**Who it is for**
- A public vocational training authority teaches pilots to fly by video goggles for filming and inspection. Trainees crash daily, and the school repairs the craft itself.
- It buys by open tender, so wearing items must be standard sizes that any supplier can deliver.

**What we need**
- A freestyle FPV quadcopter for 5-inch propellers, complete with motors, electronics and pilot's camera. The school adds propellers, battery and straps.
- 300 a year.

**Performance**
- 13 N of thrust from each motor, in bursts of a few seconds; propeller speed up to 30,000 rpm.
- Three minutes of flight at a mean 440 W from a 14.8 V pack.
- Carries the pack (1.5 Ah, 180 g) and an action camera (38 mm cube, 74 g).
- Pilot's camera adjustable from 20 to 40 degrees upward.

**Size and mass**
- Fits a 220 x 220 mm case compartment with propellers off.
- 295 g without propellers, battery, straps and action camera.

**Must fit the school's stock**
- Propellers 127 mm across, on M5 shafts.
- Motors on the 16 mm M3 pattern; circuit boards on the 30.5 mm M3 pattern.
- Pilot's camera 19 mm wide, with M2 threads in its sides.
- XT60 battery plug; straps 16 mm wide.
- Video at 5.8 GHz and control at 2.4 GHz.

**Use and repair**
- Outdoors in dry weather, from grass and dusty ground.
- A trainee changes a damaged arm in 15 minutes with hand tools, leaving the electronics in place.
- A crashed frame must not leave splinters in trainees' hands.
- Spares for five years, including single rotors.

**Cost**
- Works cost of at most 450 euros a craft, with all tooling written off over the first 300.

The designer's answer:

**What the flying asks of the frame**

Four motors at 13 N give 52 N. I expect about 330 g for the craft, so with 180 g of battery and 74 g of camera it weighs some 5.7 N before propellers. Full thrust then means about 9 g, and everything on board must bear nine times its weight: 16 N for the battery, 6.6 N for the action camera. Each arm carries 13 N at its motor in flight and far more in a crash, which no number in the brief bounds. So the arms must be cheap to change.

**How far apart the motors stand**

I choose a true X, so that one arm serves all four corners and the school stocks one spare. The camera pod at the nose sets the spacing. On a 235 mm diagonal the motors stand 83.1 mm out in x and y, and the 63.5 mm propeller radius passes the pod's front corner by about 7 mm. A 220 mm diagonal leaves about half a millimetre, which a flexing blade uses up. A longer diagonal only adds arm mass and bending. The arm tips end inside a 199.9 mm square.

**Four arms between two plates**

A one-piece frame saves screws, but one bent arm scraps it and all electronics must come off. It also needs a 200 x 200 mm blank, 40,000 mm², where four arms cut from strips of 136 x 26 mm need about 14,000 mm². The cost aim and the repair target both favour separate arms.

Each arm lies between a 1.5 mm bottom plate and a 2 mm mid plate. An M3 screw holds it 35.5 mm from the centre, and a fork straddles the board-stack screw at 21.6 mm. To change an arm, the trainee cuts the tape round the leads, moves the motor off with its leads still soldered, takes out the outer screw, slackens the stack screw and pulls. The mitred roots key against each other with about 0.06 mm of play, so a sideways blow passes into the neighbours.

**Aluminium or carbon laminate**

Laminate is the lighter choice: at 1.55 g/cm³ a solid 4 mm arm weighs 13 g, against 17 to 18 g for my pocketed aluminium one. But it breaks into splinters, which the brief rules out. Aluminium 7075-T6 bends instead. It also draws heat from the speed controller and takes press nuts, though 7075-T6 is hard for them and their grip is to be tested; if they turn, the mid plate needs a softer alloy. I accept the extra mass.

A solid 3 mm aluminium arm weighs the same as a 4 mm arm pocketed from below to a 1 mm skin, but the pocketed section is stiffer: 38 mm⁴ against 32 where the stress is highest. There, 43.5 mm from the motor, 13 N gives 13 x 43.5 x 2.54 / 38 = 38 MPa. Yield is about 480 MPa, so the arm bends for good at roughly 160 N. Deflection is about 13 x 77³ / (3 x 71,000 x 50) = 0.6 mm. Diagonal ribs resist twist.

I estimate the first bending mode near 125 Hz, or 7,500 rpm. The rotors cross it below hover speed, so each is balanced to 0.025 g mm.

**A motor that can be repaired**

The ideal power for 13 N from a 127 mm disc is 13^1.5 / √(2 x 1.2 x 0.0127) = 269 W. At 60% efficiency the shaft needs about 450 W, which at 30,000 rpm is 0.14 N m. A 2450 KV motor makes 0.0039 N m per ampere, so 40 A gives 0.156 N m, of which I count on 0.15. Unloaded it would reach 2450 x 14.8 = 36,000 rpm, which leaves 2.6 V at 30,000 rpm; whether that covers the losses at some 37 A a motor is to be worked out from the resistances of windings, leads and pack. At the mean 440 W each motor gets 110 W. If 88 W reach the shaft, the propeller turns at about 17,400 rpm and needs 0.048 N m, or 12.4 A in the windings, just under the 13 A that they bear for long. That rests on a guessed efficiency, so their heating over a flight is to be tested.

A complete hobby motor can vanish from the market within the five years of spares. I therefore buy wound stators, magnets and 684 bearings, and make the base, bell, flux ring and shaft. Thrust passes from the shaft through a screw and shim into the lower bearing and up against a shoulder in the base. The screw is reached through a 7 mm hole in the arm, so a bent rotor comes out without unbolting the motor.

Bases and bells are turned from 7075 with their bearing or ring seats in one chucking, because the air gap is only 0.25 mm, then milled. The shaft is hardened 420 stainless steel, ground on its journal. The flux ring is mild steel, since it must carry the magnets' field.

**Twenty millimetres for the electronics**

The speed controller sits below the flight controller on silicone dampers. With nuts the stack stands 17.5 mm above the mid plate. A 20 mm bay leaves 2.5 mm for straps under the top plate. Soft pads carry the transistors' heat into the mid plate.

The top plate has slots for a pack along or across the craft, under a 3 mm EPDM pad. A pack laid across lies over the two front screw heads, which would stand 0.15 mm above a 1.5 mm pad. A crash could press them into a lithium cell and start a fire, so the pad's top lies 1.35 mm above the heads. Whether the rubber then keeps a pack off them in a crash is to be tested.

**A pod that lets radio through**

Both radios lie in the nose, so the pod is plastic. An injection mould at, say, 9,000 euros adds 30 euros to each of 300 craft; sintered PA12 needs no tool and no supports. Routed plates avoid press tools for the same reason.

Two ears slip over the front standoffs, and one screw holds the nose. An ear's section is 2 x 1.5 x 3.8 = 11.4 mm², good for about 550 N at 48 MPa in an even pull; bending in a crash is to be tested. The ramp rises forward at 28 degrees from the foot of a shelf face square to it, so the action camera rests on two faces.

The pilot's camera is clamped between the pod's cheeks and tilts from 15 to 45 degrees. At 9 g it weighs 0.5 N, at most some 3 mm from its pivot: 1.6 N mm. Two screws at only 10 N, with friction 0.2 at 2 mm radius, hold 8 N mm.

**Leads and plug**

Three 20 AWG leads run along the top of each arm under tape and rise into the open bay. The 12 AWG battery leads are tied to the mid plate and turn out to the left, so that the XT60 lies between the propeller discs. The camera's wires have a loop of slack for tilting and for lifting the pod.

**Order of building**

- Stand the arm screws in the bottom plate; add arms, mid plate, stack screws and nuts.
- Fit the motors, then the speed controller, and solder the motor leads while their pads lie open.
- Add standoffs, flight controller and radios.
- Slide the pod down the standoffs, then fit the top plate and pad.

**Check against the brief**

The model that follows still has the present alloy. The school's answers on mass, battery, tender and fuse hold up its release, and so do the costing and, if it tears, the alloy.

- Case, 220 x 220 mm: met, 199.9 mm each way.
- Mass, 295 g: missed. The pieces add up to about 330 g even with bare boards, the price of a metal frame. The boards' parts come on top, so I weigh a finished craft and ask the school whether it accepts that, since laminate would bring back splinters.
- Thrust 13 N and 30,000 rpm: to be tested; peak torque has about 5% in hand.
- Three minutes at 440 W: missed once a reserve is kept, and to be tested. The pack holds 22.2 Wh and the flight takes 22, so there is no reserve. With the usual fifth left in a lithium pack it lasts 2.4 minutes; three need 22 / 0.8 / 14.8 = 1.9 Ah. Will the school take that heavier pack?
- Payload: met for strength in flight. The battery's 16 N over the tail window bend the 12 mm of top plate left there to about 30 MPa of 480; the camera's 6.6 N on a 20 mm strip of ramp give 4 MPa of 48. The action camera leans back over the deck to within 8 mm of the craft's centre, so the battery must sit behind that; its fit, the balance and the straps' grip are to be tested.
- Camera tilt, 20 to 40 degrees: met, 15 to 45.
- Standard interfaces and radio bands: met, with M5 shafts, M3 on 16 and 30.5 mm, a 19 mm M2 camera, XT60 and 18 mm strap slots; range to be tested.
- Standard wearing items: met for bearings, screws and whole motors, which the 16 mm pattern takes. Missed for arms, pod and rotors, which are made to drawing; can the school put those drawings out to tender?
- Arm change: met without removing electronics; the 15 minutes are to be tested.
- No splinters: to be tested by crashing; torn aluminium can still have sharp edges. If arms tear, they need a more ductile alloy, which bends in lighter crashes.
- Spares: met for single rotors, which can be changed on their own; supply for five years is open until a stock of wound stators and magnets is sized and set aside.
- Dry, dusty ground: to be tested, as the motors are open for cooling and grit can enter.
- 450 euros: not costed, which must be done before release. The single arm design, routed plates and sintered pod serve it.

Three more points stay open. There is no fuse, as is usual on such craft; the school must say whether it wants one. Bursts of up to 160 A pass a 60 A plug for seconds; the plug's heating is to be tested, and if it is too great, the speed controller must limit them. A short could set the pack alight, so the instructions that I send with each craft say to unplug it after every crash and to power a repaired craft first through a current limiter. The nylon pod also passes more shock to the cameras than a rubbery one; if they break in the crash tests, it needs a softer plastic.

design.py (build123d, millimetres) builds the pieces and their assembly, and ends with product, the parts list, where each made piece names the folder of its shop programs. Its other words: bodies: what moves as one, the first standing still; joins: how the copies of a body hold; joints: a tree, each at 0 in the pose drawn; holds_by: the pair that keeps a setting, or hand, or load; flexible: thin and springy; stops: copies that meet at the end of a range; cables: drawn only; order: each copy with the way it comes from, and how far; show: about six seconds of the product at work; in_place: wound, tied or threaded where it sits; yearly: how many are made in a year; spec: the ratings, loads, sizes and flows of such a product; drives: what moves each axis; tools: tool points with their payload; balances: it walks, flies, swims or balances; tolerances: datums, sizes and fits that matter, by piece. Part 1 of 2:

FILE: design.py
"""5-inch freestyle FPV quadcopter: true-X frame, camera pod, four outrunners and a two-board stack.

The pilot adds propellers, battery and straps.
"""
import math

from build123d import *


# ---- Frame. +x is the nose, +y the left side. Outlines are (x, y, corner radius), left half only.
DIAGONAL = 235
MOTOR_R = DIAGONAL / 2
ARM_ANGLES = (45, 135, 225, 315)
ARM_T, ARM_CHAMFER = 4, 0.5
PLATE_T = 2
CROSS_T = 1.5  # bottom plate
BAY = 20  # mid plate to top plate
BUTTON_D, BUTTON_H = 5.7, 1.65  # ISO 7380 M3 head
M3, M3_CLEAR, M3_PITCH = 3, 3.2, 0.5
M2, M2_CLEAR = 2, 2.2
NUT_H, NUT_COLLAR = 2.4, 1.6  # ISO 10511 M3
CLINCH_D, CLINCH_H, CLINCH_HOLE, CLINCH_SHANK = 6.3, 1.5, 4.2, 0.9  # M3 press nut
STACK = 30.5  # standard 30.5 mm square for flight stacks
STACK_R = STACK / math.sqrt(2)
ARM_SCREW_R = 35.5
STANDOFF_AF = 5.5
FRONT_POST = (5, 23)
TAIL_POST = (-68.8, 0)
POSTS = (FRONT_POST, (FRONT_POST[0], -FRONT_POST[1]), TAIL_POST)

ARM_Z = BUTTON_H + CROSS_T
MID_Z = ARM_Z + ARM_T
FLOOR_Z = MID_Z + PLATE_T
TOP_Z = FLOOR_Z + BAY
DECK_Z = TOP_Z + PLATE_T

ROOT_HALF, ROOT_TIP, ROOT_GAP = 8.5, 4.5, 0.04  # the mitred roots key against each other in the middle
ARM_OUTLINE = [(ROOT_TIP, ROOT_TIP - ROOT_GAP, 1), (ROOT_HALF + ROOT_GAP, ROOT_HALF, 2), (60, 7.2, 200), (97, 6.8, 25),
               (114, 13, 20), (130, 11.5, 16), (141, 0, 3)]
MOTOR_PCD = 16  # standard 16 mm motor pattern, four M3
MOTOR_RELIEF_D = 7  # clears the shaft screw
SKIN, POCKET_R = 1, 1.3
ARM_POCKET = [(44, 3, 0), (74, 4.9, 0), (101, 5, 0), (108, 8.3, 0)]
RIBS, RIB_FIRST, RIB_PITCH, RIB_W, RIB_ANGLE = 3, 68, 12, 1.2, 42  # a zigzag that keeps the pocketed arm from twisting
TIP_POCKET = [(126.5, 9.2, POCKET_R), (129.2, 9.2, POCKET_R), (138, 0, POCKET_R)]

CROSS_HALF, CROSS_R, CROSS_END_R, CROSS_WEB_R = 7.2, 40.5, 5, 19  # bottom plate

NOSE_X, NOSE_R = 74.3, 3
CHEEK = (63.7, 15.5)  # where the V of the nose meets the pod's sides
NOSE_SCREW_X = 67.5
MID_OUTLINE = [(-74, 0, 3.7), (-58.5, 15.7, 10), (-32.5, 20, 4), (-29.5, 30, 4.5), (-15, 28.5, 8), (-5.5, 20, 4), (1.5, 27, 5),
               (29.5, 30, 4.5), (32, 20.3, 2), (*CHEEK, 2), (NOSE_X, 0, NOSE_R)]
MID_WINDOWS = [[(-59, 3.7, 1.5), (-59, 7, 2), (-54.5, 11.2, 3), (-46, 12.6, 3), (-40.3, 6.5, 2), (-40.3, 3.7, 1.5)],
               [(-40.5, 13.3, 1.3), (-28.5, 15.3, 2), (-16.8, 3.7, 1.3), (-30.5, 3.7, 2)]]
MID_POCKETS = [[(-12, 10.5, 3), (12, 10.5, 3)], [(31, 16, 3), (62, 12, 3)]]

TOP_FRONT = 18.5
TOP_OUTLINE = [(-74, 0, 3.7), (-58.5, 15.3, 8), (4.5, 27.2, 20), (TOP_FRONT, 23.5, 8)]
SLOT_L, SLOT_W = 18, 2  # for 16 mm battery straps
CROSS_SLOTS_X = (-24.5, -14.5, 5.5, 15.5)
LONG_SLOTS_X, LONG_SLOT_Y = (-32.5, 0.5), 14.8
TOP_WINDOW = [(-41.5, 4.2, 1.5), (-41.5, 11.5, 1.5), (-28.3, 11.5, 1.2), (-33.5, 4.2, 2)]
TAIL_WINDOW = [(-62.3, 3.2, 2), (-56, 9.7, 3), (-46, 11.6, 1.8)]
PAD_T, PAD_NOTCH_R = 3, 4  # thick enough to keep a pack off the screw heads
PAD_OUTLINE = [(-65, 5.3, 1), (-57.3, 13, 6), (4, 24.4, 0), (16.2, 21.5, 5)]

TAPE_R, TAPE_W, TAPE_T = 46, 15, 0.3  # two turns of 15 mm tape
LEAD_D = 1.9  # 20 AWG silicone wire
LEAD_RISE, LEAD_SHIFT = 0.8, 1.2  # under the tape the leads start to climb to the mid plate and to turn aside for the lock nut
BAND_AT, BAND_WAY, BAND_L, BAND_ROLL = (19, 27.5, 3.9), (-0.8, -0.52, 0.3), 7, 35  # the sleeve that gathers them where they enter the bay

# ---- Pod. Heights count from the mid plate's upper face.
POD_WALL, POD_EDGE_R, LEDGE_R = 2, 1.8, 1.5
POD_BACK = TOP_FRONT + 0.2
SHELF_X, SHELF_H, SHELF_CHAMFER = 23.1, 21.8, 1.8  # its face stands square to the ramp
RAMP_FOOT, RAMP_ANGLE = (25.5, 17.3), 28
KNEE_H, BROW_ANGLE = 15.2, 33  # the nose leans back from the knee
PANEL_RIM, PANEL_DEPTH = 2, 1.2
SKIRT_FRONT, SKIRT_CREASE = 62.3, (24.2, 21.5)
LEDGE_ANGLE, LEDGE_FALL = 22.5, 17  # the skirt's ledge drops forward and outward
SKIRT_HEEL, EAR_ROOT = 32.7, 12
EAR_R, EAR_T, EAR_INSIDE = 4.8, 3.8, 19.5
EAR_HOLE, EAR_LEAD_IN = 6.6, 0.4  # round, so that it takes a standoff at any angle
STRAP_SLOT, STRAP_ALONG, STRAP_BELOW = (19, 2.8), 19.2, 4
FOOT_SLOT, FOOT_SLOT_X = (18, 1.6), 27
POD_ROOF = 15.5  # underside of the shelf
INSERT_D, INSERT_L, BOSS_D, BOSS_H = 4, 4, 8.5, 6.6
PIVOT_X, PIVOT_H = 58.2, 17.8
PIVOT_BORE_D, PIVOT_WALL, PIVOT_PAD_R = 5.6, 1.5, 3.8
CHEEK_WASHER_D, CHEEK_WASHER_T = 5, 0.3  # ISO 7089 M2: spreads the clamp over the printed cheek
TILT, TILT_RANGE = 28, (15, 45)
CAMERA_W = 19  # micro FPV camera standard: 19 mm wide, M2 in each side
CAMERA_BACK, CAMERA_FACE, CAMERA_LUG, CAMERA_TAP = -7, -1, 5, 4
LENS_D, LENS_FRONT, LENS_PLAY, GLASS_D = 13, 10, 0.2, 11

# ---- Motor, 2306 size. Heights count from the arm's upper face.
SPOKE_ANGLES = (53, 42, 37, 53)
BELL_D = 27.5
RING_ID = 25.2  # the ring's wall carries half a pole's flux at under 1.7 T
RING_Z, RING_H, RING_CHAMFER = 4.3, 7.4, 0.2
SPIGOT_H, BOND = 1, 0.04  # BOND: play on a diameter for adhesive
RIM_Z = RING_Z + RING_H
RIM_TOP, RIM_ID = 12.6, 23.5  # the rim's bore is flush with the magnets
BELL_ROOF, SEAT_Z, SEAT_D = 13.2, 16.2, 8.6
SPOKE_FOOT_R, SPOKE_KNEE, SPOKE_HUB_Z = 13.45, (12.2, 14.6), 15.6
SPOKES, SPOKE_W, SPOKE_ROOT_R = 3, 4.2, 14
GRIPS, GRIP_W, GRIP_DEPTH, GRIP_R = 6, 1.5, 0.4, 3.9
STATOR_D, STATOR_H, STATOR_Z, AIR_GAP = 23, 6, 5, 0.25
TEETH, TOOTH_W, TOOTH_TIP, YOKE_D, SLOT_OPENING = 12, 1.8, 0.8, 13.2, 1.2
COIL_R, COIL_W, COIL_Z = (6.8, 10.6), (3.4, 5.2), (3.8, 12.2)  # clear of the motor screws' tips
TAIL_R, TAIL_D = 8.3, 0.8  # where the three phases come down to their leads
POLES, MAGNET_W, MAGNET_H = 14, 4.3, 6.2
MAGNET_T = (RING_ID - BOND - STATOR_D) / 2 - AIR_GAP
MAGNET_TOP, COMB_H = RIM_Z - SPIGOT_H, 1.2  # teeth on the bell's spigot space the magnets
DAB_H = 2.5  # balancing putty between two magnets
FOOT_H, FOOT_W, BASE_HUB_D, BASE_FILLET = 3, 4.8, 14, 1.6
TUBE_D, TUBE_TOP, STATOR_STOP_D = 11, 12.2, 12.6
BEARING_ID, BEARING_OD, BEARING_W = 4, 9, 4  # 684 bearing
BEARING_SEAT, JOURNAL_D = BEARING_OD - 0.01, BEARING_ID - 0.01  # pressed into the base against a shoulder; the rotor slides out
BEARING_RINGS = (5.6, 7.4)  # inner ring's outside, outer ring's inside
BALL_D, BALL_PLAY = 1.6, 0.03
BEARING_Z = (2, TUBE_TOP - BEARING_W)
SHOULDER_D, LEAD_IN = 7.8, 0.3
PROP_D, PROP_PITCH, PROP_THREAD_L = 5, 0.8, 10  # standard M5 propeller shaft
SHAFT_TOP, SHAFT_TIP, SHAFT_BORE = 30, 0.6, 2
SHAFT_PRESS, COLLAR_D, END_PLAY, SHAFT_TAP_L = 0.03, 5.4, 0.1, 6  # the collar stands on the upper inner ring
FLANGE_D, FLANGE_Z = 7, 12.6  # takes the pull of the propeller nut under the bell
SHAFT_END = BEARING_Z[0] - END_PLAY
WASHER_D, WASHER_T = 6, 0.5  # DIN 988 shim ring
SLEEVE_R, SLEEVE_T = (9, 20), 0.35

# ---- Electrics
BOARD_T, BOARD_HOLE = 1.6, 4
DAMPER_D, DAMPER_COLLAR = 6, 2.2
DAMPER_H = BOARD_T + 2 * DAMPER_COLLAR
DAMPER_Z = FLOOR_Z + CLINCH_H
ESC_Z = DAMPER_Z + DAMPER_COLLAR
FC_Z = ESC_Z + DAMPER_H
ESC_FRONT, ESC_BACK, ESC_HALF, ESC_TAB = 21, -20, 19.5, (-24, 8)
ESC_OUTLINE = [(*ESC_TAB, 2), (ESC_BACK, ESC_TAB[1], 1), (ESC_BACK, ESC_HALF, 3), (ESC_FRONT, ESC_HALF, 3)]
FC_SIZE, FC_CORNER = 38, 3
PHASE_X, PHASE_Y, PHASE_HOLE = (2.1, 6.1, 10.1), 17.7, 1.2  # pads for the motor leads
FET_Y, GAP_PAD = 13.6, (23, 4.5)  # under each row of MOSFETs a soft pad leads their heat into the mid plate
BATTERY_X, BATTERY_HOLE, XT60_PITCH = -20.8, 2.7, 7.2  # XT60 standard
POWER_D, POWER_CORE, CORE_BEND = 4, 2.5, 1.5  # 12 AWG silicone wire; its bare end is bent into the board and tinned
POWER_Z = ESC_Z + BOARD_T + CORE_BEND
# The pigtail runs aft under a cable tie, turns out over the rear left arm and ends between the two left propellers
PIGTAIL_X, PIGTAIL_R, PIGTAIL_TURN = -30, 3 * POWER_D + XT60_PITCH / 2, 145
PIGTAIL_LEVEL, PIGTAIL_END, PIGTAIL_DROOP = 2, 22, 5
TIE_X, TIE_W, TIE_T, TIE_HEAD = -28.3, 2.5, 1, (4.7, 5, 3.6)
SADDLE_SIZE = (6, 8, 5)
XT60_W, XT60_H, XT60_L, XT60_CUP, XT60_KEY = 15.6, 8, 16, 3, 2.5
CAP_D, CAP_L, CAP_PITCH, CAP_LEG, CAP_HOLE = 10, 20, 5, 0.6, 0.9
CAP_PADS, CAP_X, CAP_RISE = (19, 7), 23, 1.3
SOCKET_BACK, SOCKET_H, SOCKET_PITCH = 3.3, 2.9, 1  # JST SH sockets; their middles stand back from the board's edge
LINK_Y, WIRE_D = -4, 0.6  # 30 AWG silicone wire
LINK_PINS = ("VBAT", "GND", "CURRENT", "TELEMETRY", "DSHOT1", "DSHOT2", "DSHOT3", "DSHOT4")
CAMERA_SOCKET_Y, USB_X = 7, -6.5
RADIO_SOCKET_X, RADIO_SOCKET_H, VTX_SOCKET_Y, RX_SOCKET_Y = 9.7, 4.3, -6.5, 3  # upright JST SH sockets
FOAM_SIZE, FOAM_T, CUSHION_T = 10, 1, 2
VTX_SIZE, VTX_AT, WHIP_L = (15, 13, 3), (37, -6), 13  # the whip is a quarter wave at 5.8 GHz
RX_SIZE, RX_AT = (10, 10, 2), (49.5, 6)

BOTTOM = (Align.CENTER, Align.CENTER, Align.MIN)


def tan(degrees):
    return math.tan(math.radians(degrees))


def turned(x, y, degrees):
    """The point (x, y) turned about the origin."""
    c, s = math.cos(math.radians(degrees)), math.sin(math.radians(degrees))
    return x * c - y * s, x * s + y * c


def other_side(corners):
    return [(x, -y, r) for x, y, r in reversed(corners)]


def both_sides(half):
    return half + other_side([c for c in half if c[1]])


def rounded(corners):
    """A sketch through (x, y, radius) corners."""
    points = [c[:2] for c in corners]
    if sum(a[0] * b[1] - a[1] * b[0] for a, b in zip(points, points[1:] + points[:1])) < 0:
        points.reverse()
    with BuildSketch() as shape:
        Polygon(*points, align=None)
        for x, y, r in corners:
            if r:
                fillet(shape.vertices().sort_by_distance((x, y, 0))[0], r)
    return shape.sketch


def on_arms(radius):
    return [turned(radius, 0, a) for a in ARM_ANGLES]


MOTOR_HOLES = on_arms(MOTOR_PCD / 2)


# ---- Frame pieces

def make_arm():
    with BuildPart() as arm:
        extrude(rounded(both_sides(ARM_OUTLINE)), ARM_T)
        with BuildSketch():  # a fork for the stack screw: the arm pulls out once that is slack
            SlotCenterPoint((0, 0), (STACK_R, 0), M3_CLEAR)
        extrude(amount=ARM_T, mode=Mode.SUBTRACT)
        chamfer(arm.edges().group_by(Axis.Z)[-1], ARM_CHAMFER)
        with BuildSketch() as pockets:
            add(rounded(both_sides(ARM_POCKET)))
            for k in range(RIBS):
                with Locations((RIB_FIRST + k * RIB_PITCH, 0)):
                    Rectangle(2 * RIB_PITCH, RIB_W, rotation=RIB_ANGLE * (-1) ** k, mode=Mode.SUBTRACT)
            fillet(pockets.vertices(), POCKET_R)
            add(rounded(both_sides(TIP_POCKET)))
        extrude(amount=ARM_T - SKIN, mode=Mode.SUBTRACT)
        with Locations((ARM_SCREW_R, 0)):
            Hole(M3_CLEAR / 2)
        with Locations((MOTOR_R, 0)):
            Hole(MOTOR_RELIEF_D / 2)
            with Locations(*MOTOR_HOLES):
                Hole(M3_CLEAR / 2)
    return arm.part


def make_bottom_plate():
    leg = [(CROSS_R, -CROSS_HALF, CROSS_END_R), (CROSS_R, CROSS_HALF, CROSS_END_R), (CROSS_HALF, CROSS_HALF, CROSS_WEB_R)]
    with BuildPart() as plate:
        extrude(rounded([(*turned(x, y, a), r) for a in ARM_ANGLES for x, y, r in leg]), CROSS_T)
        with Locations(*on_arms(STACK_R), *on_arms(ARM_SCREW_R)):
            Hole(M3_CLEAR / 2)
    return plate.part


def make_mid_plate():
    with BuildPart() as plate:
        extrude(rounded(both_sides(MID_OUTLINE)), PLATE_T)
        for window in MID_WINDOWS:
            extrude(rounded(window), PLATE_T, mode=Mode.SUBTRACT)
            extrude(rounded(other_side(window)), PLATE_T, mode=Mode.SUBTRACT)
        for pocket in MID_POCKETS:
            extrude(rounded(both_sides(pocket)), PLATE_T - SKIN, mode=Mode.SUBTRACT)
        with Locations(*on_arms(ARM_SCREW_R), *POSTS, (NOSE_SCREW_X, 0)):
            Hole(M3_CLEAR / 2)
        with Locations(*on_arms(STACK_R)):
            Hole(CLINCH_HOLE / 2)
    return plate.part


def deck_openings():
    """Strap slots and windows that the top plate and its pad share."""
    with BuildSketch() as slots:
        with Locations(*[(x, 0) for x in CROSS_SLOTS_X]):
            SlotOverall(SLOT_L, SLOT_W, rotation=90)
        with Locations(*[(x, side * LONG_SLOT_Y) for x in LONG_SLOTS_X for side in (1, -1)]):
            SlotOverall(SLOT_L, SLOT_W)
    return [slots.sketch, rounded(TOP_WINDOW), rounded(other_side(TOP_WINDOW)), rounded(both_sides(TAIL_WINDOW))]


def make_top_plate():
    with BuildPart() as plate:
        extrude(rounded(both_sides(TOP_OUTLINE)), PLATE_T)
        for opening in deck_openings():
            extrude(opening, PLATE_T, mode=Mode.SUBTRACT)
        with Locations(*POSTS):
            Hole(M3_CLEAR / 2)
    return plate.part


def make_battery_pad():
    with BuildPart() as pad:
        extrude(rounded(both_sides(PAD_OUTLINE)), PAD_T)
        with Locations(*POSTS):
            Hole(PAD_NOTCH_R)  # room for the screw heads
        shoulders = [e for e in pad.edges().filter_by(Axis.Z)
                     if abs(math.dist((e.center().X, abs(e.center().Y)), FRONT_POST) - PAD_NOTCH_R) < 0.01 and abs(e.center().Y) > 20]
        fillet(shoulders, 2)
        for opening in deck_openings():
            extrude(opening, PAD_T, mode=Mode.SUBTRACT)
    return pad.part


# ---- Pod

def ramp_height(x):
    return RAMP_FOOT[1] + (x - RAMP_FOOT[0]) * tan(RAMP_ANGLE)


def hood(inset):
    """The faceted hood over the camera; with an inset, the room inside it."""
    sweep = math.degrees(math.atan2(NOSE_X - CHEEK[0], CHEEK[1]))
    drop = inset / math.cos(math.radians(RAMP_ANGLE))
    if inset:
        back = [(POD_BACK - 1, -1), (POD_BACK - 1, POD_ROOF), (RAMP_FOOT[0] + (POD_ROOF + drop - RAMP_FOOT[1]) / tan(RAMP_ANGLE), POD_ROOF)]
    else:
        back = [(POD_BACK, 0), (POD_BACK, SHELF_H), (SHELF_X, SHELF_H), RAMP_FOOT]
    with BuildPart() as solid:
        with BuildSketch(Plane.XZ):
            Polygon(*back, (NOSE_X + 1, ramp_height(NOSE_X + 1) - drop), (NOSE_X + 1, back[0][1]), align=None)
        extrude(amount=CHEEK[1] - inset - (PANEL_DEPTH if inset else 0), both=True)
        for side in (1, -1):
            for lean in (0, BROW_ANGLE):
                facet = Plane((NOSE_X, 0, KNEE_H), z_dir=(1, side * tan(sweep), tan(lean)))
                split(bisect_by=facet.offset(-inset), keep=Keep.BOTTOM)
    return solid.part


def skirt(inset):
    """The flared sides, which run back and up into the two ears; with an inset, the room inside."""
    flare = (FRONT_POST[0] + 1, FRONT_POST[1] + EAR_R - 0.15)
    with BuildPart() as solid:
        with BuildSketch():
            if inset:
                half = [(POD_BACK - 4, SKIRT_CREASE[1] - inset + 1), (SKIRT_CREASE[0], SKIRT_CREASE[1] - inset), (SKIRT_FRONT - 4, CHEEK[1] - inset)]
            else:
                half = [(POD_BACK, EAR_INSIDE), (FRONT_POST[0], EAR_INSIDE), flare, SKIRT_CREASE, (SKIRT_FRONT, CHEEK[1])]
            Polygon(*[(x, -y) for x, y in half], *reversed(half), align=None)
            if not inset:
                with Locations(*POSTS[:2]):
                    Circle(EAR_R)
        extrude(amount=POD_ROOF if inset else BAY)
        for side in (1, -1):
            with BuildPart(mode=Mode.SUBTRACT):  # all above the ledge, ahead of the ear's shoulder
                Box(2 * NOSE_X, 2 * CHEEK[1], 2 * BAY, align=(Align.CENTER, Align.MIN if side > 0 else Align.MAX, Align.MIN))
                ledge = Plane((POD_BACK + 0.5, side * CHEEK[1], BAY), z_dir=(tan(LEDGE_ANGLE), side * tan(LEDGE_FALL), 1))
                split(bisect_by=ledge.offset(-inset), keep=Keep.TOP)
                split(bisect_by=Plane((POD_BACK + 0.5, 0, BAY), z_dir=(1, 0, 1)).offset(-inset), keep=Keep.TOP)
        if not inset:
            with BuildSketch(Plane.XZ):  # the action camera's seat, between shelf and ramp
                Polygon(RAMP_FOOT, (NOSE_X, ramp_height(NOSE_X)), (SHELF_X, ramp_height(NOSE_X)), (SHELF_X, SHELF_H), align=None)
            extrude(amount=FRONT_POST[1], both=True, mode=Mode.SUBTRACT)
            flanks = [f for f in solid.faces() if abs(f.normal_at().Z) < 0.01 and f.normal_at().Y * f.center().Y > CHEEK[1] and f.center().X > EAR_ROOT]
            fillet([e for f in flanks for e in f.edges() if e.center().X > POD_BACK + 1 and e.bounding_box().min.Z > 1], LEDGE_R)
    return solid.part


def lens_window():
    """The room that the lens sweeps; its ends stop the tilt."""
    radius = LENS_D / 2 + LENS_PLAY
    margin = math.degrees(LENS_PLAY / LENS_FRONT)
    ends = (TILT_RANGE[0] + margin, TILT_RANGE[1] - margin)
    reach = NOSE_X - PIVOT_X + 2
    with BuildPart() as window:
        for tilt in ends:
            with Locations(Location((PIVOT_X, 0, PIVOT_H), (0, 90 - tilt, 0))):
                Cylinder(radius, reach, align=BOTTOM)
        with BuildSketch(Plane.XZ):
            with Locations((PIVOT_X, PIVOT_H)):
                Polygon((0, 0), *[turned(reach, 0, tilt) for tilt in ends], align=None)
        extrude(amount=radius, both=True)
    return window.part


def make_pod():
    inner_side = CHEEK[1] - POD_WALL - PANEL_DEPTH
    with BuildPart() as room:
        add(hood(POD_WALL))
        add(skirt(POD_WALL))
        for side in (1, -1):  # cheeks that clamp the camera
            with Locations(Plane((PIVOT_X, side * CAMERA_W / 2, PIVOT_H), z_dir=(0, side, 0))):
                rise = inner_side - CAMERA_W / 2
                Cone(PIVOT_PAD_R, PIVOT_PAD_R + rise, rise, align=BOTTOM, mode=Mode.SUBTRACT)
        with Locations((NOSE_SCREW_X, 0, -1)):
            Cylinder(BOSS_D / 2, BOSS_H + 1, align=BOTTOM, mode=Mode.SUBTRACT)

    with BuildPart() as pod:
        add(hood(0))
        fillet([e for e in pod.edges() if e.center().X > SHELF_X + 5 and e.center().Z > 0 and abs(e.center().Z - KNEE_H) > 0.01], POD_EDGE_R)
        for side in (1, -1):
            with BuildSketch(Plane.YZ.offset(POD_BACK)):  # bevelled ends of the shelf
                Polygon((side * CHEEK[1], SHELF_H - SHELF_CHAMFER), (side * CHEEK[1], SHELF_H), (side * (CHEEK[1] - SHELF_CHAMFER), SHELF_H), align=None)
            extrude(amount=RAMP_FOOT[0] - POD_BACK, dir=(1, 0, 0), mode=Mode.SUBTRACT)
            with BuildSketch(Plane.XZ.offset(side * CHEEK[1])):  # sunk side panel
                rim = PANEL_RIM / math.cos(math.radians(RAMP_ANGLE))
                rise = (ramp_height(SKIRT_FRONT) - rim - KNEE_H) / (1 + tan(BROW_ANGLE) * tan(RAMP_ANGLE))
                Polygon((RAMP_FOOT[0], RAMP_FOOT[1] - rim), (RAMP_FOOT[0], 1), (SKIRT_FRONT, 1), (SKIRT_FRONT, KNEE_H),
                        (SKIRT_FRONT - rise * tan(BROW_ANGLE), KNEE_H + rise), align=None)
            extrude(amount=PANEL_DEPTH, both=True, mode=Mode.SUBTRACT)
        add(skirt(0))
        with BuildSketch(Plane.XZ):  # open below the ears, for the motor leads
            Polygon((0, 0), (SKIRT_HEEL, 0), (EAR_ROOT, BAY - EAR_T), (0, BAY - EAR_T), align=None)
        extrude(amount=FRONT_POST[1] + 2 * EAR_R, both=True, mode=Mode.SUBTRACT)
        add(room.part, mode=Mode.SUBTRACT)
        add(lens_window(), mode=Mode.SUBTRACT)
        with Locations(*[(x, y, BAY - EAR_T) for x, y in POSTS[:2]]):
            Cylinder(EAR_HOLE / 2, EAR_T, align=BOTTOM, mode=Mode.SUBTRACT)
            Cone(EAR_HOLE / 2 + EAR_LEAD_IN, EAR_HOLE / 2, EAR_LEAD_IN, align=BOTTOM, mode=Mode.SUBTRACT)
        with BuildSketch(Plane.XZ):  # slot for the action camera's strap, and the camera's pivot
            with Locations(Location(RAMP_FOOT, RAMP_ANGLE) * Pos(STRAP_ALONG, -STRAP_BELOW)):
                SlotOverall(*STRAP_SLOT)
            with Locations((PIVOT_X, PIVOT_H)):
                Circle(M2_CLEAR / 2)
        extrude(amount=CHEEK[1], both=True, mode=Mode.SUBTRACT)
        for side in (1, -1):
            with Locations(Plane((PIVOT_X, side * (CAMERA_W / 2 + PIVOT_WALL), PIVOT_H), z_dir=(0, side, 0))):
                Cylinder(PIVOT_BORE_D / 2, CHEEK[1], align=BOTTOM, mode=Mode.SUBTRACT)
        with BuildSketch(Plane((FOOT_SLOT_X, 0, ramp_height(FOOT_SLOT_X)), x_dir=(0, 1, 0), z_dir=(-tan(RAMP_ANGLE), 0, 1))):
            SlotOverall(*FOOT_SLOT)  # strap slot at the foot of the ramp
        extrude(amount=2 * POD_WALL, both=True, mode=Mode.SUBTRACT)
        with Locations((NOSE_SCREW_X, 0)):
            Cylinder(INSERT_D / 2, INSERT_L + 1, align=BOTTOM, mode=Mode.SUBTRACT)
    return pod.part


# ---- Motor pieces, all about the motor's axis with z = 0 on the arm

def base_cross():
    """The four feet of the motor base, seen from below."""
    with BuildSketch() as cross:
        Circle(BASE_HUB_D / 2)
        for angle in ARM_ANGLES[:2]:
            SlotCenterToCenter(MOTOR_PCD, FOOT_W, rotation=angle)
        fillet([v for v in cross.vertices() if abs(math.hypot(v.X, v.Y) - BASE_HUB_D / 2) < 0.01 and abs(v.X * v.Y) > 1], BASE_FILLET)
    return cross.sketch


def make_motor_base():
    bore, stop = BEARING_SEAT / 2, SHOULDER_D / 2
    with BuildPart() as base:
        extrude(base_cross(), FOOT_H)
        with BuildSketch(Plane.XZ):  # bearing tube, with a step for the stator
            Polygon((0, FOOT_H), (STATOR_STOP_D / 2, FOOT_H), (STATOR_STOP_D / 2, STATOR_Z), (TUBE_D / 2, STATOR_Z),
                    (TUBE_D / 2, TUBE_TOP - LEAD_IN), (TUBE_D / 2 - LEAD_IN, TUBE_TOP), (0, TUBE_TOP), align=None)
        revolve(axis=Axis.Z)
        with BuildSketch(Plane.XZ):  # two bearing seats and the shoulder between them
            Polygon((0, 0), (bore + LEAD_IN, 0), (bore, LEAD_IN), (bore, BEARING_Z[0] + BEARING_W), (stop, BEARING_Z[0] + BEARING_W),
                    (stop, BEARING_Z[1]), (bore, BEARING_Z[1]), (bore, TUBE_TOP - LEAD_IN), (bore + LEAD_IN, TUBE_TOP), (0, TUBE_TOP), align=None)
        revolve(axis=Axis.Z, mode=Mode.SUBTRACT)
        with Locations(*MOTOR_HOLES):
            Cylinder(M3 / 2, FOOT_H, align=BOTTOM, mode=Mode.SUBTRACT)
    return base.part


def bell_spokes():
    """The star of spokes, seen from above, running out past the rim."""
    reach = BELL_D / 2 + 3
    leg = [(reach, -SPOKE_W / 2, 0), (reach, SPOKE_W / 2, 0), (SPOKE_W / 2 / tan(180 / SPOKES), SPOKE_W / 2, SPOKE_ROOT_R)]
    return rounded([(*turned(x, y, k * 360 / SPOKES), r) for k in range(SPOKES) for x, y, r in leg])


def make_bell():
    spigot = (RING_ID - BOND) / 2
    with BuildPart() as bell:
        with BuildSketch(Plane.XZ):  # dome and propeller seat
            Polygon((PROP_D / 2, BELL_ROOF), (RIM_ID / 2, BELL_ROOF), (RIM_ID / 2, RIM_TOP), (SPOKE_FOOT_R, RIM_TOP), SPOKE_KNEE,
                    (SEAT_D / 2, SPOKE_HUB_Z), (SEAT_D / 2, SEAT_Z), (PROP_D / 2, SEAT_Z), align=None)
        revolve(axis=Axis.Z)
        extrude(bell_spokes(), SEAT_Z, mode=Mode.INTERSECT)
        with BuildSketch(Plane.XZ):  # rim, with a spigot for the flux ring
            Polygon((RIM_ID / 2, MAGNET_TOP - COMB_H), (spigot, MAGNET_TOP - COMB_H), (spigot, RIM_Z), (BELL_D / 2, RIM_Z),
                    (BELL_D / 2, RIM_TOP), (RIM_ID / 2, RIM_TOP), align=None)
        revolve(axis=Axis.Z)
        with BuildSketch(Plane.XY.offset(MAGNET_TOP)):  # a pocket for each magnet
            with PolarLocations(RIM_ID / 2, POLES):
                Rectangle(BELL_D - RIM_ID, MAGNET_W + BOND)
        extrude(amount=-COMB_H, mode=Mode.SUBTRACT)
        with BuildSketch(Plane.XY.offset(SEAT_Z)):  # notches that grip the propeller
            with PolarLocations(GRIP_R + GRIP_W / 2, GRIPS):
                SlotCenterToCenter(GRIP_W, GRIP_W)
        extrude(amount=-GRIP_DEPTH, mode=Mode.SUBTRACT)
        with Locations((0, 0, BELL_ROOF)):
            Cone(PROP_D / 2 + LEAD_IN, PROP_D / 2, LEAD_IN, align=BOTTOM, mode=Mode.SUBTRACT)
    return bell.part


def make_flux_ring():
    with BuildPart() as ring:
        with BuildSketch(Plane.XY.offset(RING_Z)):
            Circle(BELL_D / 2)
            Circle(RING_ID / 2, mode=Mode.SUBTRACT)
        extrude(amount=RING_H)
        chamfer(ring.edges().group_by(Axis.Z)[-1], RING_CHAMFER)
    return ring.part


def make_shaft():
    journal, seat, stud = JOURNAL_D / 2, (PROP_D + SHAFT_PRESS) / 2, PROP_D / 2
    with BuildPart() as shaft:
        with BuildSketch(Plane.XZ):
            Polygon((0, SHAFT_END), (journal - LEAD_IN / 2, SHAFT_END), (journal, SHAFT_END + LEAD_IN), (journal, TUBE_TOP), (COLLAR_D / 2, TUBE_TOP),
                    (COLLAR_D / 2, FLANGE_Z), (FLANGE_D / 2, FLANGE_Z), (FLANGE_D / 2, BELL_ROOF), (seat, BELL_ROOF), (seat, SEAT_Z),
                    (stud, SEAT_Z + LEAD_IN), (stud, SHAFT_TOP - SHAFT_TIP), (stud - SHAFT_TIP, SHAFT_TOP), (0, SHAFT_TOP), align=None)
        revolve(axis=Axis.Z)
        Cylinder(SHAFT_BORE / 2, SHAFT_TOP, align=BOTTOM, mode=Mode.SUBTRACT)
        with Locations((0, 0, SHAFT_END)):  # M3 for the retaining screw
            Cylinder(M3 / 2, SHAFT_TAP_L, align=BOTTOM, mode=Mode.SUBTRACT)
            Cylinder((M3 - M3_PITCH) / 2, SHAFT_TAP_L + 2, align=BOTTOM, mode=Mode.SUBTRACT)
    return shaft.part


def make_stator_core():
    with BuildPart() as core:
        with BuildSketch(Plane.XY.offset(STATOR_Z)):
            Circle(STATOR_D / 2)
            Circle(STATOR_D / 2 - TOOTH_TIP, mode=Mode.SUBTRACT)
            with PolarLocations(STATOR_D / 2, TEETH, 180 / TEETH):
                Rectangle(4 * TOOTH_TIP, SLOT_OPENING, mode=Mode.SUBTRACT)
            with PolarLocations((STATOR_D - TOOTH_TIP) / 4, TEETH):
                Rectangle((STATOR_D - TOOTH_TIP) / 2, TOOTH_W)
            Circle(YOKE_D / 2)
            Circle((TUBE_D + BOND) / 2, mode=Mode.SUBTRACT)
        extrude(amount=STATOR_H)
    return core.part


def make_winding():
    with BuildPart() as coil:
        for radius, width in zip(COIL_R, COIL_W):
            with BuildSketch(Plane.YZ.offset(radius)):
                with Locations((0, sum(COIL_Z) / 2)):
                    RectangleRounded(width, COIL_Z[1] - COIL_Z[0], 0.35 * width)
        loft()
        with Locations((COIL_R[1], 0, STATOR_Z)):
            Box(STATOR_D, TOOTH_W, STATOR_H, align=BOTTOM, mode=Mode.SUBTRACT)
    with BuildPart() as winding:
        with BuildSketch(Plane.XY.offset(COIL_Z[0] + 0.3)):  # wires from coil to coil
            Circle(COIL_R[0] + 0.8)
            Circle(COIL_R[0] - 0.2, mode=Mode.SUBTRACT)
        extrude(amount=0.6)
        with PolarLocations(0, TEETH):
            add(coil.part)
        with Locations((-TAIL_R, 0, LEAD_D / 2 + SLEEVE_T)), GridLocations(0, LEAD_D, 1, 3):
            Cylinder(TAIL_D / 2, STATOR_Z - LEAD_D / 2 - SLEEVE_T, align=BOTTOM)
        Cylinder(STATOR_D / 2 - TOOTH_TIP, 3 * COIL_Z[1], mode=Mode.INTERSECT)
    return winding.part


def make_magnet():
    with BuildPart() as magnet:
        with BuildSketch(Plane.XY.offset(MAGNET_TOP)):
            Circle((RING_ID - BOND) / 2)
            Circle((RING_ID - BOND) / 2 - MAGNET_T, mode=Mode.SUBTRACT)
            with Locations((RING_ID / 2, 0)):
                Rectangle(RING_ID, MAGNET_W, mode=Mode.INTERSECT)
        extrude(amount=-MAGNET_H)
    return magnet.part


def make_balancing_putty():
    """A dab between two magnets; the balancing machine says in which gaps it goes, and how much."""
    with BuildPart() as dab:
        with BuildSketch(Plane.XY.offset(MAGNET_TOP - MAGNET_H)):
            with Locations((RING_ID / 2, 0)):
                Rectangle(RING_ID - RIM_ID, MAGNET_W)
            Circle(RING_ID / 2, mode=Mode.INTERSECT)
            with PolarLocations(RING_ID / 2, POLES, 180 / POLES):
                Rectangle(2 * (RING_ID - RIM_ID), MAGNET_W, mode=Mode.SUBTRACT)
        extrude(amount=DAB_H)
    return dab.part


def make_bearing_outer_ring():
    """With its balls and shields."""
    with BuildPart() as ring:
        Cylinder(BEARING_OD / 2, BEARING_W, align=BOTTOM)
        Hole(BEARING_RINGS[0] / 2 + 0.05)
        with Locations((0, 0, 0), (0, 0, BEARING_W)):
            Cylinder(BEARING_RINGS[1] / 2, 0.6, mode=Mode.SUBTRACT)
        with Locations((0, 0, BEARING_W / 2)):  # the row of balls as one ring
            Torus(sum(BEARING_RINGS) / 4, BALL_D / 2)
    return ring.part


def make_bearing_inner_ring():
    with BuildPart() as ring:
        Cylinder(BEARING_RINGS[0] / 2, BEARING_W, align=BOTTOM)
        Hole(BEARING_ID / 2)
        with Locations((0, 0, BEARING_W / 2)):  # raceway
            Torus(sum(BEARING_RINGS) / 4, BALL_D / 2 + BALL_PLAY, mode=Mode.SUBTRACT)
    return ring.part


def make_insert():
    with BuildPart() as insert:
        Cylinder(INSERT_D / 2, INSERT_L, align=(Align.CENTER, Align.CENTER, Align.MAX))
        Hole(M3 / 2)
    return insert.part


def make_shaft_washer():
    with BuildPart() as washer:
        Cylinder(WASHER_D / 2, WASHER_T, align=BOTTOM)
        Hole(M3 / 2 + 0.02)
    return washer.part


def make_sleeve(length):
    """Heat-shrink sleeve round a motor's three leads, which run along +x."""
    with BuildPart() as sleeve:
        with BuildSketch(Plane.YZ):
            SlotCenterToCenter(2 * LEAD_D, LEAD_D + 2 * SLEEVE_T)
            SlotCenterToCenter(2 * LEAD_D, LEAD_D, mode=Mode.SUBTRACT)
        extrude(amount=length)
    return sleeve.part


def make_tape():
    """A band round the arm and its leads, in the arm's coordinates; its turns are drawn as one"""
    (x0, y0, _), (x1, y1, _) = ARM_OUTLINE[1:3]
    with BuildPart() as tape:
        for grow, mode in ((TAPE_T, Mode.ADD), (0.02, Mode.SUBTRACT)):
            for x, rise, shift in ((TAPE_R, LEAD_RISE, LEAD_SHIFT), (TAPE_R + TAPE_W, 0, 0)):
                half, crown, flat = y0 + (y1 - y0) * (x - x0) / (x1 - x0) + 0.03 + grow, ARM_T + LEAD_D + rise + 0.2 + grow, 1.5 * LEAD_D + shift
                with BuildSketch(Plane.YZ.offset(x)):
                    Polygon((-half, -grow), (half, -grow), (half, ARM_T + grow), (flat, crown), (-flat, crown), (-half, ARM_T + grow), align=None)
            loft(mode=mode)
    return tape.part


# ---- Boards and bought electrics

def make_speed_controller():
    """The bare board, without its vias and the holes for the motor leads"""
    with BuildPart() as board:
        extrude(rounded(both_sides(ESC_OUTLINE)), BOARD_T)
        with GridLocations(STACK, STACK, 2, 2):
            Hole(BOARD_HOLE / 2)
        with Locations((BATTERY_X, 0)), GridLocations(0, XT60_PITCH, 1, 2):
            Hole(BATTERY_HOLE / 2)
        with Locations(CAP_PADS), GridLocations(0, CAP_PITCH, 1, 2):
            Hole(CAP_HOLE / 2)
    return board.part


def make_flight_controller():
    """The bare board, without its vias"""
    with BuildPart() as board:
        with BuildSketch():
            RectangleRounded(FC_SIZE, FC_SIZE, FC_CORNER)
        extrude(amount=BOARD_T)
        with GridLocations(STACK, STACK, 2, 2):
            Hole(BOARD_HOLE / 2)
    return board.part


def make_damper():
    with BuildPart() as damper:
        Cylinder(BOARD_HOLE / 2, DAMPER_H, align=BOTTOM)
        with Locations((0, 0, 0), (0, 0, DAMPER_H - DAMPER_COLLAR)):
            Cylinder(DAMPER_D / 2, DAMPER_COLLAR, align=BOTTOM)
        Hole(M3 / 2 + 0.05)
    return damper.part


def make_gap_pad():
    """Drawn up to the bare board; the MOSFETs press a quarter of the way into it."""
    with BuildPart() as pad:
        Box(*GAP_PAD, ESC_Z - FLOOR_Z, align=BOTTOM)
    return pad.part


# Where the pigtail's turn ends, and where its plug begins; at both, the leads run toward -x and the plus lead lies at +y.
TURN_END = Pos(PIGTAIL_X, PIGTAIL_R, POWER_Z) * Rot(0, 0, -PIGTAIL_TURN) * Pos(0, -PIGTAIL_R)
PLUG = TURN_END * Pos(-PIGTAIL_LEVEL, 0) * Rot(0, -PIGTAIL_DROOP, 0) * Pos(-PIGTAIL_END, 0)


def make_power_lead(y):
    """The lead from the battery pad at y to the plug, in the frame's coordinates."""
    start = (ESC_TAB[0] - 0.2, y, POWER_Z)
    with BuildPart() as lead:
        with BuildLine():
            Line(start, (PIGTAIL_X, y, POWER_Z))
            TangentArc((PIGTAIL_X, y, POWER_Z), (TURN_END * Pos(0, y)).position, tangent=(-1, 0, 0))
            FilletPolyline(*[at.position for at in (TURN_END * Pos(0, y), TURN_END * Pos(-PIGTAIL_LEVEL, y), PLUG * Pos(0, y))], radius=PIGTAIL_R)
        with BuildSketch(Plane(start, z_dir=(-1, 0, 0))):
            Circle(POWER_D / 2)
        sweep()
        with BuildLine():
            FilletPolyline((BATTERY_X, y, ESC_Z), (BATTERY_X, y, POWER_Z), start, radius=CORE_BEND)
        with BuildSketch(Plane((BATTERY_X, y, ESC_Z))):
            Circle(POWER_CORE / 2)
        sweep()
        with Locations(PLUG * Pos(0, y) * Rot(0, -90, 0)):
            Cylinder(POWER_CORE / 2, XT60_CUP, align=BOTTOM)
    return lead.part


def make_cable_tie():
    """Round the two battery leads and the mid plate's middle rib, with z = 0 under the plate."""
    rib, top, shoulder = MID_WINDOWS[1][-1][1], POWER_Z + POWER_D / 2 - MID_Z, XT60_PITCH / 2 + 0.62 * POWER_D
    loop = rounded([(-rib, 0, 0), (rib, 0, 0), (shoulder, top, POWER_D / 2), (-shoulder, top, POWER_D / 2)])
    with BuildPart() as tie:
        with BuildSketch(Plane.YZ):
            add(loop)
            offset(amount=TIE_T)
            add(loop, mode=Mode.SUBTRACT)
        extrude(amount=TIE_W / 2, both=True)
        with Locations((0, 0, top)):
            Box(*TIE_HEAD, align=BOTTOM)
    return tie.part


def make_saddle():
    """Foam between the battery leads and the mid plate."""
    with BuildPart() as saddle:
        Box(*SADDLE_SIZE, align=BOTTOM)
    return saddle.part


def make_battery_plug():
    """XT60, male; it opens toward -x. Plus is the square side, at +y, and minus the chamfered one."""
    w, h = XT60_W / 2, XT60_H / 2
    key = [(w, -h), (w, h), (XT60_KEY - w, h), (-w, h - XT60_KEY), (-w, XT60_KEY - h), (XT60_KEY - w, -h)]
    with BuildPart() as plug:
        with BuildSketch(Plane.YZ):
            Polygon(*key, align=None)
        extrude(amount=-XT60_L)
        with BuildSketch(Plane.YZ.offset(-XT60_L)):
            Polygon(*key, align=None)
            offset(amount=-0.9, kind=Kind.INTERSECTION)
            with GridLocations(XT60_PITCH, 0, 2, 1):
                Circle(1.75, mode=Mode.SUBTRACT)
        extrude(amount=XT60_L / 2, mode=Mode.SUBTRACT)
        with BuildSketch(Plane.YZ):
            with GridLocations(XT60_PITCH, 0, 2, 1):
                Circle(BATTERY_HOLE / 2)
        extrude(amount=-XT60_CUP, mode=Mode.SUBTRACT)
    return plug.part


def make_capacitor():
    """It lies along +x, with its legs bent down through the board."""
    axis, start = BOARD_T + CAP_RISE, CAP_X - CAP_PADS[0]
    with BuildPart() as capacitor:
        with Locations(Location((start, 0, axis), (0, 90, 0))):
            Cylinder(CAP_D / 2, CAP_L, align=BOTTOM)
        fillet(capacitor.edges().filter_by(GeomType.CIRCLE), 0.6)
        for y in (CAP_PITCH / 2, -CAP_PITCH / 2):
            with BuildLine(Plane.XZ.offset(y)):
                FilletPolyline((0, -0.5), (0, axis), (start + 0.5, axis), radius=1)
            with BuildSketch(Plane((0, -y, -0.5))):
                Circle(CAP_LEG / 2)
            sweep()
    return capacitor.part


def make_camera():
    """It looks along +x and tilts about y."""
    with BuildPart() as camera:
        with BuildSketch(Plane.YZ.offset(CAMERA_BACK)):
            RectangleRounded(CAMERA_W, CAMERA_W, 2.5)
        extrude(amount=CAMERA_FACE - CAMERA_BACK)
        with BuildSketch(Plane.XZ):
            Circle(CAMERA_LUG / 2)
        extrude(amount=CAMERA_W / 2, both=True)
        with BuildSketch(Plane.YZ.offset(CAMERA_FACE)):
            Circle(LENS_D / 2)
        extrude(amount=LENS_FRONT - CAMERA_FACE)
        with BuildSketch(Plane.YZ.offset(LENS_FRONT)):
            Circle(GLASS_D / 2)
        extrude(amount=-1, mode=Mode.SUBTRACT)
        for side in (1, -1):
            with Locations(Plane((0, side * CAMERA_W / 2, 0), z_dir=(0, -side, 0))):
                Cylinder(M2 / 2, CAMERA_TAP + 0.5, align=BOTTOM, mode=Mode.SUBTRACT)
    return camera.part


def make_lens():
    with BuildPart() as lens:
        with BuildSketch():
            with BuildLine():
                Polyline((LENS_FRONT + 1, 0), (LENS_FRONT - 1, 0), (LENS_FRONT - 1, GLASS_D / 2), (LENS_FRONT, GLASS_D / 2))
                TangentArc((LENS_FRONT + 1, 0), (LENS_FRONT, GLASS_D / 2), tangent=(0, 1))
            make_face()
        revolve(axis=Axis.X)
    return lens.part


def make_video_transmitter():
    length, width, height = VTX_SIZE
    with BuildPart() as module:
        Box(length, width, 1, align=BOTTOM)
        Box(length - 5, width - 1, height, align=BOTTOM)  # screening can
        with Locations((length / 2 - 1.2, 0)):
            Cylinder(1, 2.2, align=BOTTOM)  # U.FL socket
            Cylinder(0.5, 2.2 + WHIP_L, align=BOTTOM)
    return module.part


def make_receiver():
    with BuildPart() as module:
        Box(*RX_SIZE, align=BOTTOM)
        with Locations((-2, 2)):
            Box(3, 3, RX_SIZE[2] + 3, align=BOTTOM)  # ceramic antenna
    return module.part


def make_foam_tape():
    with BuildPart() as tape:
        Box(FOAM_SIZE, FOAM_SIZE, FOAM_T, align=BOTTOM)
    return tape.part


def make_thermal_tape():
    with BuildPart() as tape:
        Box(*VTX_SIZE[:2], FOAM_T, align=BOTTOM)
    return tape.part


def make_cushion():
    """Foam tape under the capacitor's free end, with the dent that the can presses into it."""
    with BuildPart() as cushion:
        Box(FOAM_SIZE, FOAM_SIZE, CUSHION_T, align=BOTTOM)
        with Locations(Location((0, 0, ESC_Z + BOARD_T + CAP_RISE - FLOOR_Z), (0, 90, 0))):
            Cylinder(CAP_D / 2, CAP_L, mode=Mode.SUBTRACT)
    return cushion.part


# ---- Standard fasteners

def make_button_screw(length):
    with BuildPart() as screw:
        with BuildSketch(Plane.XZ):
            with BuildLine():
                Polyline((1.2, BUTTON_H), (0, BUTTON_H), (0, -length), (M3 / 2 - 0.35, -length), (M3 / 2, 0.35 - length), (M3 / 2, 0), (BUTTON_D / 2, 0), (BUTTON_D / 2, 0.25))
                RadiusArc((BUTTON_D / 2, 0.25), (1.2, BUTTON_H), -3)
            make_face()
        revolve(axis=Axis.Z)
        with BuildSketch(Plane.XY.offset(BUTTON_H)):
            RegularPolygon(1, 6, major_radius=False)
        extrude(amount=-1.1, mode=Mode.SUBTRACT)
    return screw.part


def make_cap_screw(length):
    """ISO 4762 M2."""
    with BuildPart() as screw:
        Cylinder(1.9, M2, align=BOTTOM)
        chamfer(screw.edges().group_by(Axis.Z)[-1], 0.2)
        with Locations((0, 0, -length)):
            Cylinder(M2 / 2, length, align=BOTTOM)
        with BuildSketch(Plane.XY.offset(M2)):
            RegularPolygon(0.75, 6, major_radius=False)
        extrude(amount=-1.1, mode=Mode.SUBTRACT)
    return screw.part


def make_cheek_washer():
    with BuildPart() as washer:
        Cylinder(CHEEK_WASHER_D / 2, CHEEK_WASHER_T, align=BOTTOM)
        Hole(M2_CLEAR / 2)
    return washer.part


def make_hexagon(height, collar=0):
    """An M3 nut or standoff; a lock nut has a collar."""
    with BuildPart() as nut:
        with BuildSketch():
            RegularPolygon(STANDOFF_AF / 2, 6, major_radius=False)
        extrude(amount=height)
        if collar:
            Cylinder(2.6, height + collar, align=BOTTOM)
            fillet(nut.edges().group_by(Axis.Z)[-1], 0.5)
        Hole(M3 / 2)
    return nut.part


def make_press_nut():
    with BuildPart() as nut:
        Cylinder(CLINCH_D / 2, CLINCH_H, align=BOTTOM)
        with Locations((0, 0, -CLINCH_SHANK)):
            Cylinder(CLINCH_HOLE / 2, CLINCH_SHANK, align=BOTTOM)
        Hole(M3 / 2)
    return nut.part

# ---- Places

FLIP = Rot(180, 0, 0)
ARMS = [Rot(0, 0, a) * Pos(0, 0, ARM_Z) for a in ARM_ANGLES]
MOTORS = [Rot(0, 0, a) * Pos(MOTOR_R, 0, MID_Z) for a in ARM_ANGLES]
ROTORS = [Pos(x, y, MID_Z) * Rot(0, 0, a) for (x, y), a in zip(on_arms(MOTOR_R), SPOKE_ANGLES)]
PIVOT = (PIVOT_X, 0, FLOOR_Z + PIVOT_H)
CAMERA = Pos(*PIVOT) * Rot(0, -TILT, 0)
CHEEKS = [CAMERA * Rot(side * 90, 0, 0) * Pos(0, 0, CAMERA_W / 2 + PIVOT_WALL) for side in (1, -1)]
QUARTERS = [(1, 1), (-1, 1), (-1, -1), (1, -1)]  # the signs of x and y, arm by arm
BANDS = [Plane((sx * BAND_AT[0], sy * BAND_AT[1], FLOOR_Z + BAND_AT[2]), x_dir=way, z_dir=way.cross(Vector(0, 0, 1).cross(way))).location * Rot(-sx * sy * BAND_ROLL, 0, 0)
         for sx, sy in QUARTERS for way in [Vector(sx * BAND_WAY[0], sy * BAND_WAY[1], BAND_WAY[2])]]

if __name__ == "__main__":
    arm, tape, sleeve, band = make_arm(), make_tape(), make_sleeve(SLEEVE_R[1] - SLEEVE_R[0]), make_sleeve(BAND_L)
    base, core, winding = make_motor_base(), make_stator_core(), make_winding()
    bell, flux_ring, shaft, magnet = make_bell(), make_flux_ring(), make_shaft(), make_magnet()
    reversed_magnet, putty = make_magnet(), make_balancing_putty()
    outer_ring, inner_ring = make_bearing_outer_ring(), make_bearing_inner_ring()
    washer, damper, gap_pad = make_shaft_washer(), make_damper(), make_gap_pad()
    screw = {length: make_button_screw(length) for length in (5, 6, 7, 12, 25)}
    nut, lock_nut, standoff = make_press_nut(), make_hexagon(NUT_H, NUT_COLLAR), make_hexagon(BAY)
    camera_screw, cheek_washer = make_cap_screw(5), make_cheek_washer()
    assembly = Compound(children=[
        Pos(0, 0, BUTTON_H) * make_bottom_plate(),  # Bottom plate-1
        *[at * arm for at in ARMS],  # Arm
        Pos(0, 0, MID_Z) * make_mid_plate(),  # Mid plate-1
        Pos(0, 0, TOP_Z) * make_top_plate(),  # Top plate-1
        Pos(0, 0, DECK_Z) * make_battery_pad(),  # Battery pad-1
        Pos(0, 0, FLOOR_Z) * make_pod(),  # Pod-1
        *[Pos(x, y, FLOOR_Z) * Rot(0, 0, 0 if y else 30) * standoff for x, y in POSTS],  # Standoff
        *[Pos(x, y, BUTTON_H) * FLIP * screw[12] for x, y in on_arms(ARM_SCREW_R)],  # Arm screw
        *[Pos(x, y, FLOOR_Z) * lock_nut for x, y in on_arms(ARM_SCREW_R)],  # Lock nut
        *[Pos(x, y, BUTTON_H) * FLIP * screw[25] for x, y in on_arms(STACK_R)],  # Stack screw, thread lock
        *[Pos(x, y, FLOOR_Z) * nut for x, y in on_arms(STACK_R)],  # Stack nut
        *[Pos(x, y, DAMPER_Z + 2 * DAMPER_H) * lock_nut for x, y in on_arms(STACK_R)],  # Lock nut
        *[Pos(x, y, MID_Z) * FLIP * screw[6] for x, y in POSTS],  # Plate screw, thread lock
        *[Pos(x, y, DECK_Z) * screw[6] for x, y in POSTS],  # Plate screw, thread lock
        Pos(NOSE_SCREW_X, 0, MID_Z) * FLIP * screw[6],  # Nose screw, nylon patch-1
        Pos(NOSE_SCREW_X, 0, FLOOR_Z) * FLIP * make_insert(),  # Nose insert-1
        *[at * base for at in MOTORS],  # Motor base
        *[at * core for at in MOTORS],  # Stator core
        *[at * winding for at in MOTORS],  # Stator winding
        *[at * Pos(0, 0, z) * outer_ring for at in MOTORS for z in BEARING_Z],  # Bearing outer ring
        *[at * Pos(0, 0, z) * inner_ring for at in ROTORS for z in BEARING_Z],  # Bearing inner ring
        *[at * bell for at in ROTORS],  # Rotor bell
        *[at * flux_ring for at in ROTORS],  # Rotor flux ring
        *[at * Rot(0, 0, k * 360 / POLES) * magnet for at in ROTORS for k in range(0, POLES, 2)],  # Rotor magnet
        *[at * Rot(0, 0, k * 360 / POLES) * reversed_magnet for at in ROTORS for k in range(1, POLES, 2)],  # Reversed rotor magnet
        *[at * Rot(0, 0, a + 180 / POLES) * putty for at in ROTORS for a in (0, 180)],  # Balancing putty
        *[at * shaft for at in ROTORS],  # Motor shaft
        *[at * Pos(0, 0, SHAFT_END - WASHER_T) * washer for at in ROTORS],  # Shaft washer
        *[at * Pos(0, 0, SHAFT_END - WASHER_T) * FLIP * screw[5] for at in ROTORS],  # Shaft screw, thread lock
        *[at * Pos(x, y, -ARM_T) * FLIP * screw[7] for at in MOTORS for x, y in MOTOR_HOLES],  # Motor screw, thread lock
        *[at * Pos(-SLEEVE_R[1], 0, LEAD_D / 2 + SLEEVE_T) * sleeve for at in MOTORS],  # Lead sleeve
        *[at * band for at in BANDS],  # Inner sleeve
        *[at * tape for at in ARMS],  # Tape band
        Pos(0, 0, ESC_Z) * make_speed_controller(),  # Speed controller board-1
        Pos(0, 0, FC_Z) * make_flight_controller(),  # Flight controller board-1
        *[Pos(x, y, DAMPER_Z) * damper for x, y in on_arms(STACK_R)],  # Damper
        *[Pos(x, y, DAMPER_Z + DAMPER_H) * damper for x, y in on_arms(STACK_R)],  # Damper
        *[Pos(0, y, FLOOR_Z) * gap_pad for y in (FET_Y, -FET_Y)],  # Thermal pad
        make_power_lead(XT60_PITCH / 2),  # Plus lead-1
        make_power_lead(-XT60_PITCH / 2),  # Minus lead-1
        PLUG * make_battery_plug(),  # Battery plug-1
        Pos(TIE_X, 0, FLOOR_Z) * make_saddle(),  # Lead saddle-1
        Pos(TIE_X, 0, MID_Z) * make_cable_tie(),  # Cable tie-1
        Pos(*CAP_PADS, ESC_Z) * make_capacitor(),  # Capacitor-1
        Pos(CAP_X + CAP_L - FOAM_SIZE / 2 - 1, CAP_PADS[1], FLOOR_Z) * make_cushion(),  # Capacitor cushion-1
        Pos(*VTX_AT, FLOOR_Z) * make_thermal_tape(),  # Thermal tape-1
        Pos(*RX_AT, FLOOR_Z) * make_foam_tape(),  # Foam tape-1
        Pos(*VTX_AT, FLOOR_Z + FOAM_T) * make_video_transmitter(),  # Video transmitter-1
        Pos(*RX_AT, FLOOR_Z + FOAM_T) * make_receiver(),  # Receiver-1
        CAMERA * make_camera(),  # Camera-1
        CAMERA * make_lens(),  # Camera lens-1
        *[at * cheek_washer for at in CHEEKS],  # Cheek washer
        *[at * Pos(0, 0, CHEEK_WASHER_T) * camera_screw for at in CHEEKS],  # Camera screw, nylon patch
    ])


# ---- Product

ROTOR_NAMES = ("front left rotor", "rear left rotor", "rear right rotor", "front right rotor")
SPIN = (-1, 1, -1, 1)  # diagonal pairs turn the same way
TOP_RPM, THRUST = 30000, 13  # newtons from a 5-inch propeller
UP, DOWN = [0, 0, 1], [0, 0, -1]
MOTOR_NUMBERS = range(1, 5)


def copies(name, count, group=1):
    """The names of the group-th set of count copies."""
    return [f"{name}-{(group - 1) * count + k}" for k in range(1, count + 1)]


def put(names, way, travel):
    return {"put": names, "from": way, "travel": travel}


def thread(male, d, pitch, start, end):
    return {"male": male, "d": d, "pitch": pitch, "from": list(start), "to": list(end)}


def magnets(n):
    return copies("Rotor magnet", POLES // 2, n) + copies("Reversed rotor magnet", POLES // 2, n)


def rotor_parts(n):
    return [f"{name}-{n}" for name in ("Rotor bell", "Rotor flux ring", "Motor shaft", "Shaft washer", "Shaft screw, thread lock")] \
        + magnets(n) + copies("Balancing putty", 2, n) + copies("Bearing inner ring", 2, n)


def motor_joins(n):
    return [[f"Stator core-{n}", f"Motor base-{n}", "glue"], [f"Motor shaft-{n}", f"Rotor bell-{n}", "press"],
            [f"Rotor flux ring-{n}", f"Rotor bell-{n}", "glue"], [f"Tape band-{n}", f"Arm-{n}", "glue"],
            *[[ring, f"Motor base-{n}", "press"] for ring in copies("Bearing outer ring", 2, n)],
            *[[part, f"Rotor flux ring-{n}", "glue"] for part in magnets(n) + copies("Balancing putty", 2, n)]]


def motor_steps(n):
    """Once its adhesive has set, each rotor is spun on the balancing machine and trimmed with putty to ISO 21940 G6.3 (0.025 g mm)."""
    lower, upper = zip(copies("Bearing outer ring", 2, n), copies("Bearing inner ring", 2, n))
    return [{"group": f"rotor {n}", "steps": [{"put": [f"Rotor bell-{n}"]}, put([f"Motor shaft-{n}"], DOWN, 25),
                                              put([f"Rotor flux ring-{n}"], DOWN, 15), put(magnets(n), DOWN, 15),
                                              put(copies("Balancing putty", 2, n), DOWN, 5)]},
            {"group": f"motor {n}", "steps": [{"put": [f"Motor base-{n}"]}, put(list(lower), DOWN, 10), put(list(upper), UP, 10),
                                              put([f"Stator core-{n}", f"Stator winding-{n}"], UP, 15),
                                              {"put": [f"Lead sleeve-{n}"], "in_place": "threaded"}, put([f"@rotor {n}"], UP, 20),
                                              put([f"Shaft washer-{n}"], DOWN, 8), put([f"Shaft screw, thread lock-{n}"], DOWN, 10)]},
            put([f"@motor {n}"], UP, 15), put(copies("Motor screw, thread lock", 4, n), DOWN, 12)]


def cable(d, colour, *stations):
    return {"d": d, "finish": f"{colour} rubber", "through": [[body, list(at), list(way)] for body, at, way in stations]}


def headings(points):
    """The way that a smooth wire points at each of its stations."""
    legs = [(Vector(b) - Vector(a)).normalized() for a, b in zip(points, points[1:])]
    return [tuple(round(v, 3) for v in a + b) for a, b in zip(legs[:1] + legs, legs + legs[-1:])]


# Each lead's way for the front left motor, above the mid plate: round the lock nut into the inner sleeve, and from that between damper and standoff
LEAD_WAYS = ([(28.3, 29.7, 0.9), (23.8, 29.1, 1.5)], [(27, 31.3, 1.5), (23.2, 30.6, 2.6)], [(26, 33, 1.3), (22.6, 32.3, 3.7)])
LEAD_ENDS = ([(11.6, 19.9, 6.3)], [(9.7, 20.9, 6.7)], [(9.6, 21.4, 8.6), (6.6, 18.6, 8.5)])


def motor_leads(sx, sy):
    """Three phases: from the winding's tails through the sleeve, along the arm under the tape, up into the bay and down onto their pads."""
    along = [(MOTOR_R - TAIL_R, 0, SLEEVE_T), (MOTOR_R - SLEEVE_R[1], 0, SLEEVE_T), (MOTOR_R - SLEEVE_R[1] - 4, 0, SLEEVE_T), (TAPE_R + 1.5 * TAPE_W, 0, 0.05),
             (TAPE_R + TAPE_W, 0, 0.05), (TAPE_R + TAPE_W / 2, LEAD_SHIFT / 4, LEAD_RISE / 4), (TAPE_R, LEAD_SHIFT, LEAD_RISE)]
    leads = []
    for k, way, end, pad_x in zip((-1, 0, 1), LEAD_WAYS, LEAD_ENDS, reversed(PHASE_X)):
        points = [(*turned(r, k * LEAD_D + shift, ARM_ANGLES[0]), MID_Z + LEAD_D / 2 + lift) for r, shift, lift in along]
        points += [(x, y, FLOOR_Z + z) for x, y, z in way] + [tuple((BANDS[0] * Pos(x, -k * LEAD_D)).position) for x in (0, BAND_L / 2, BAND_L)]
        points += [(x, y, FLOOR_Z + z) for x, y, z in end] + [(pad_x, PHASE_Y, ESC_Z + BOARD_T + LEAD_D / 2)]
        points = [(sx * x, sy * y, z) for x, y, z in points]
        leads.append(cable(LEAD_D, "black", *[("frame", at, heading) for at, heading in zip(points, headings(points))]))
    return leads


FORWARD, BACKWARD = (1, 0, 0), (-1, 0, 0)
ESC_SOCKET = (ESC_FRONT - SOCKET_BACK, ESC_Z + BOARD_T + SOCKET_H / 2)
FC_SOCKET = (FC_SIZE / 2 - SOCKET_BACK, FC_Z + BOARD_T + SOCKET_H / 2)
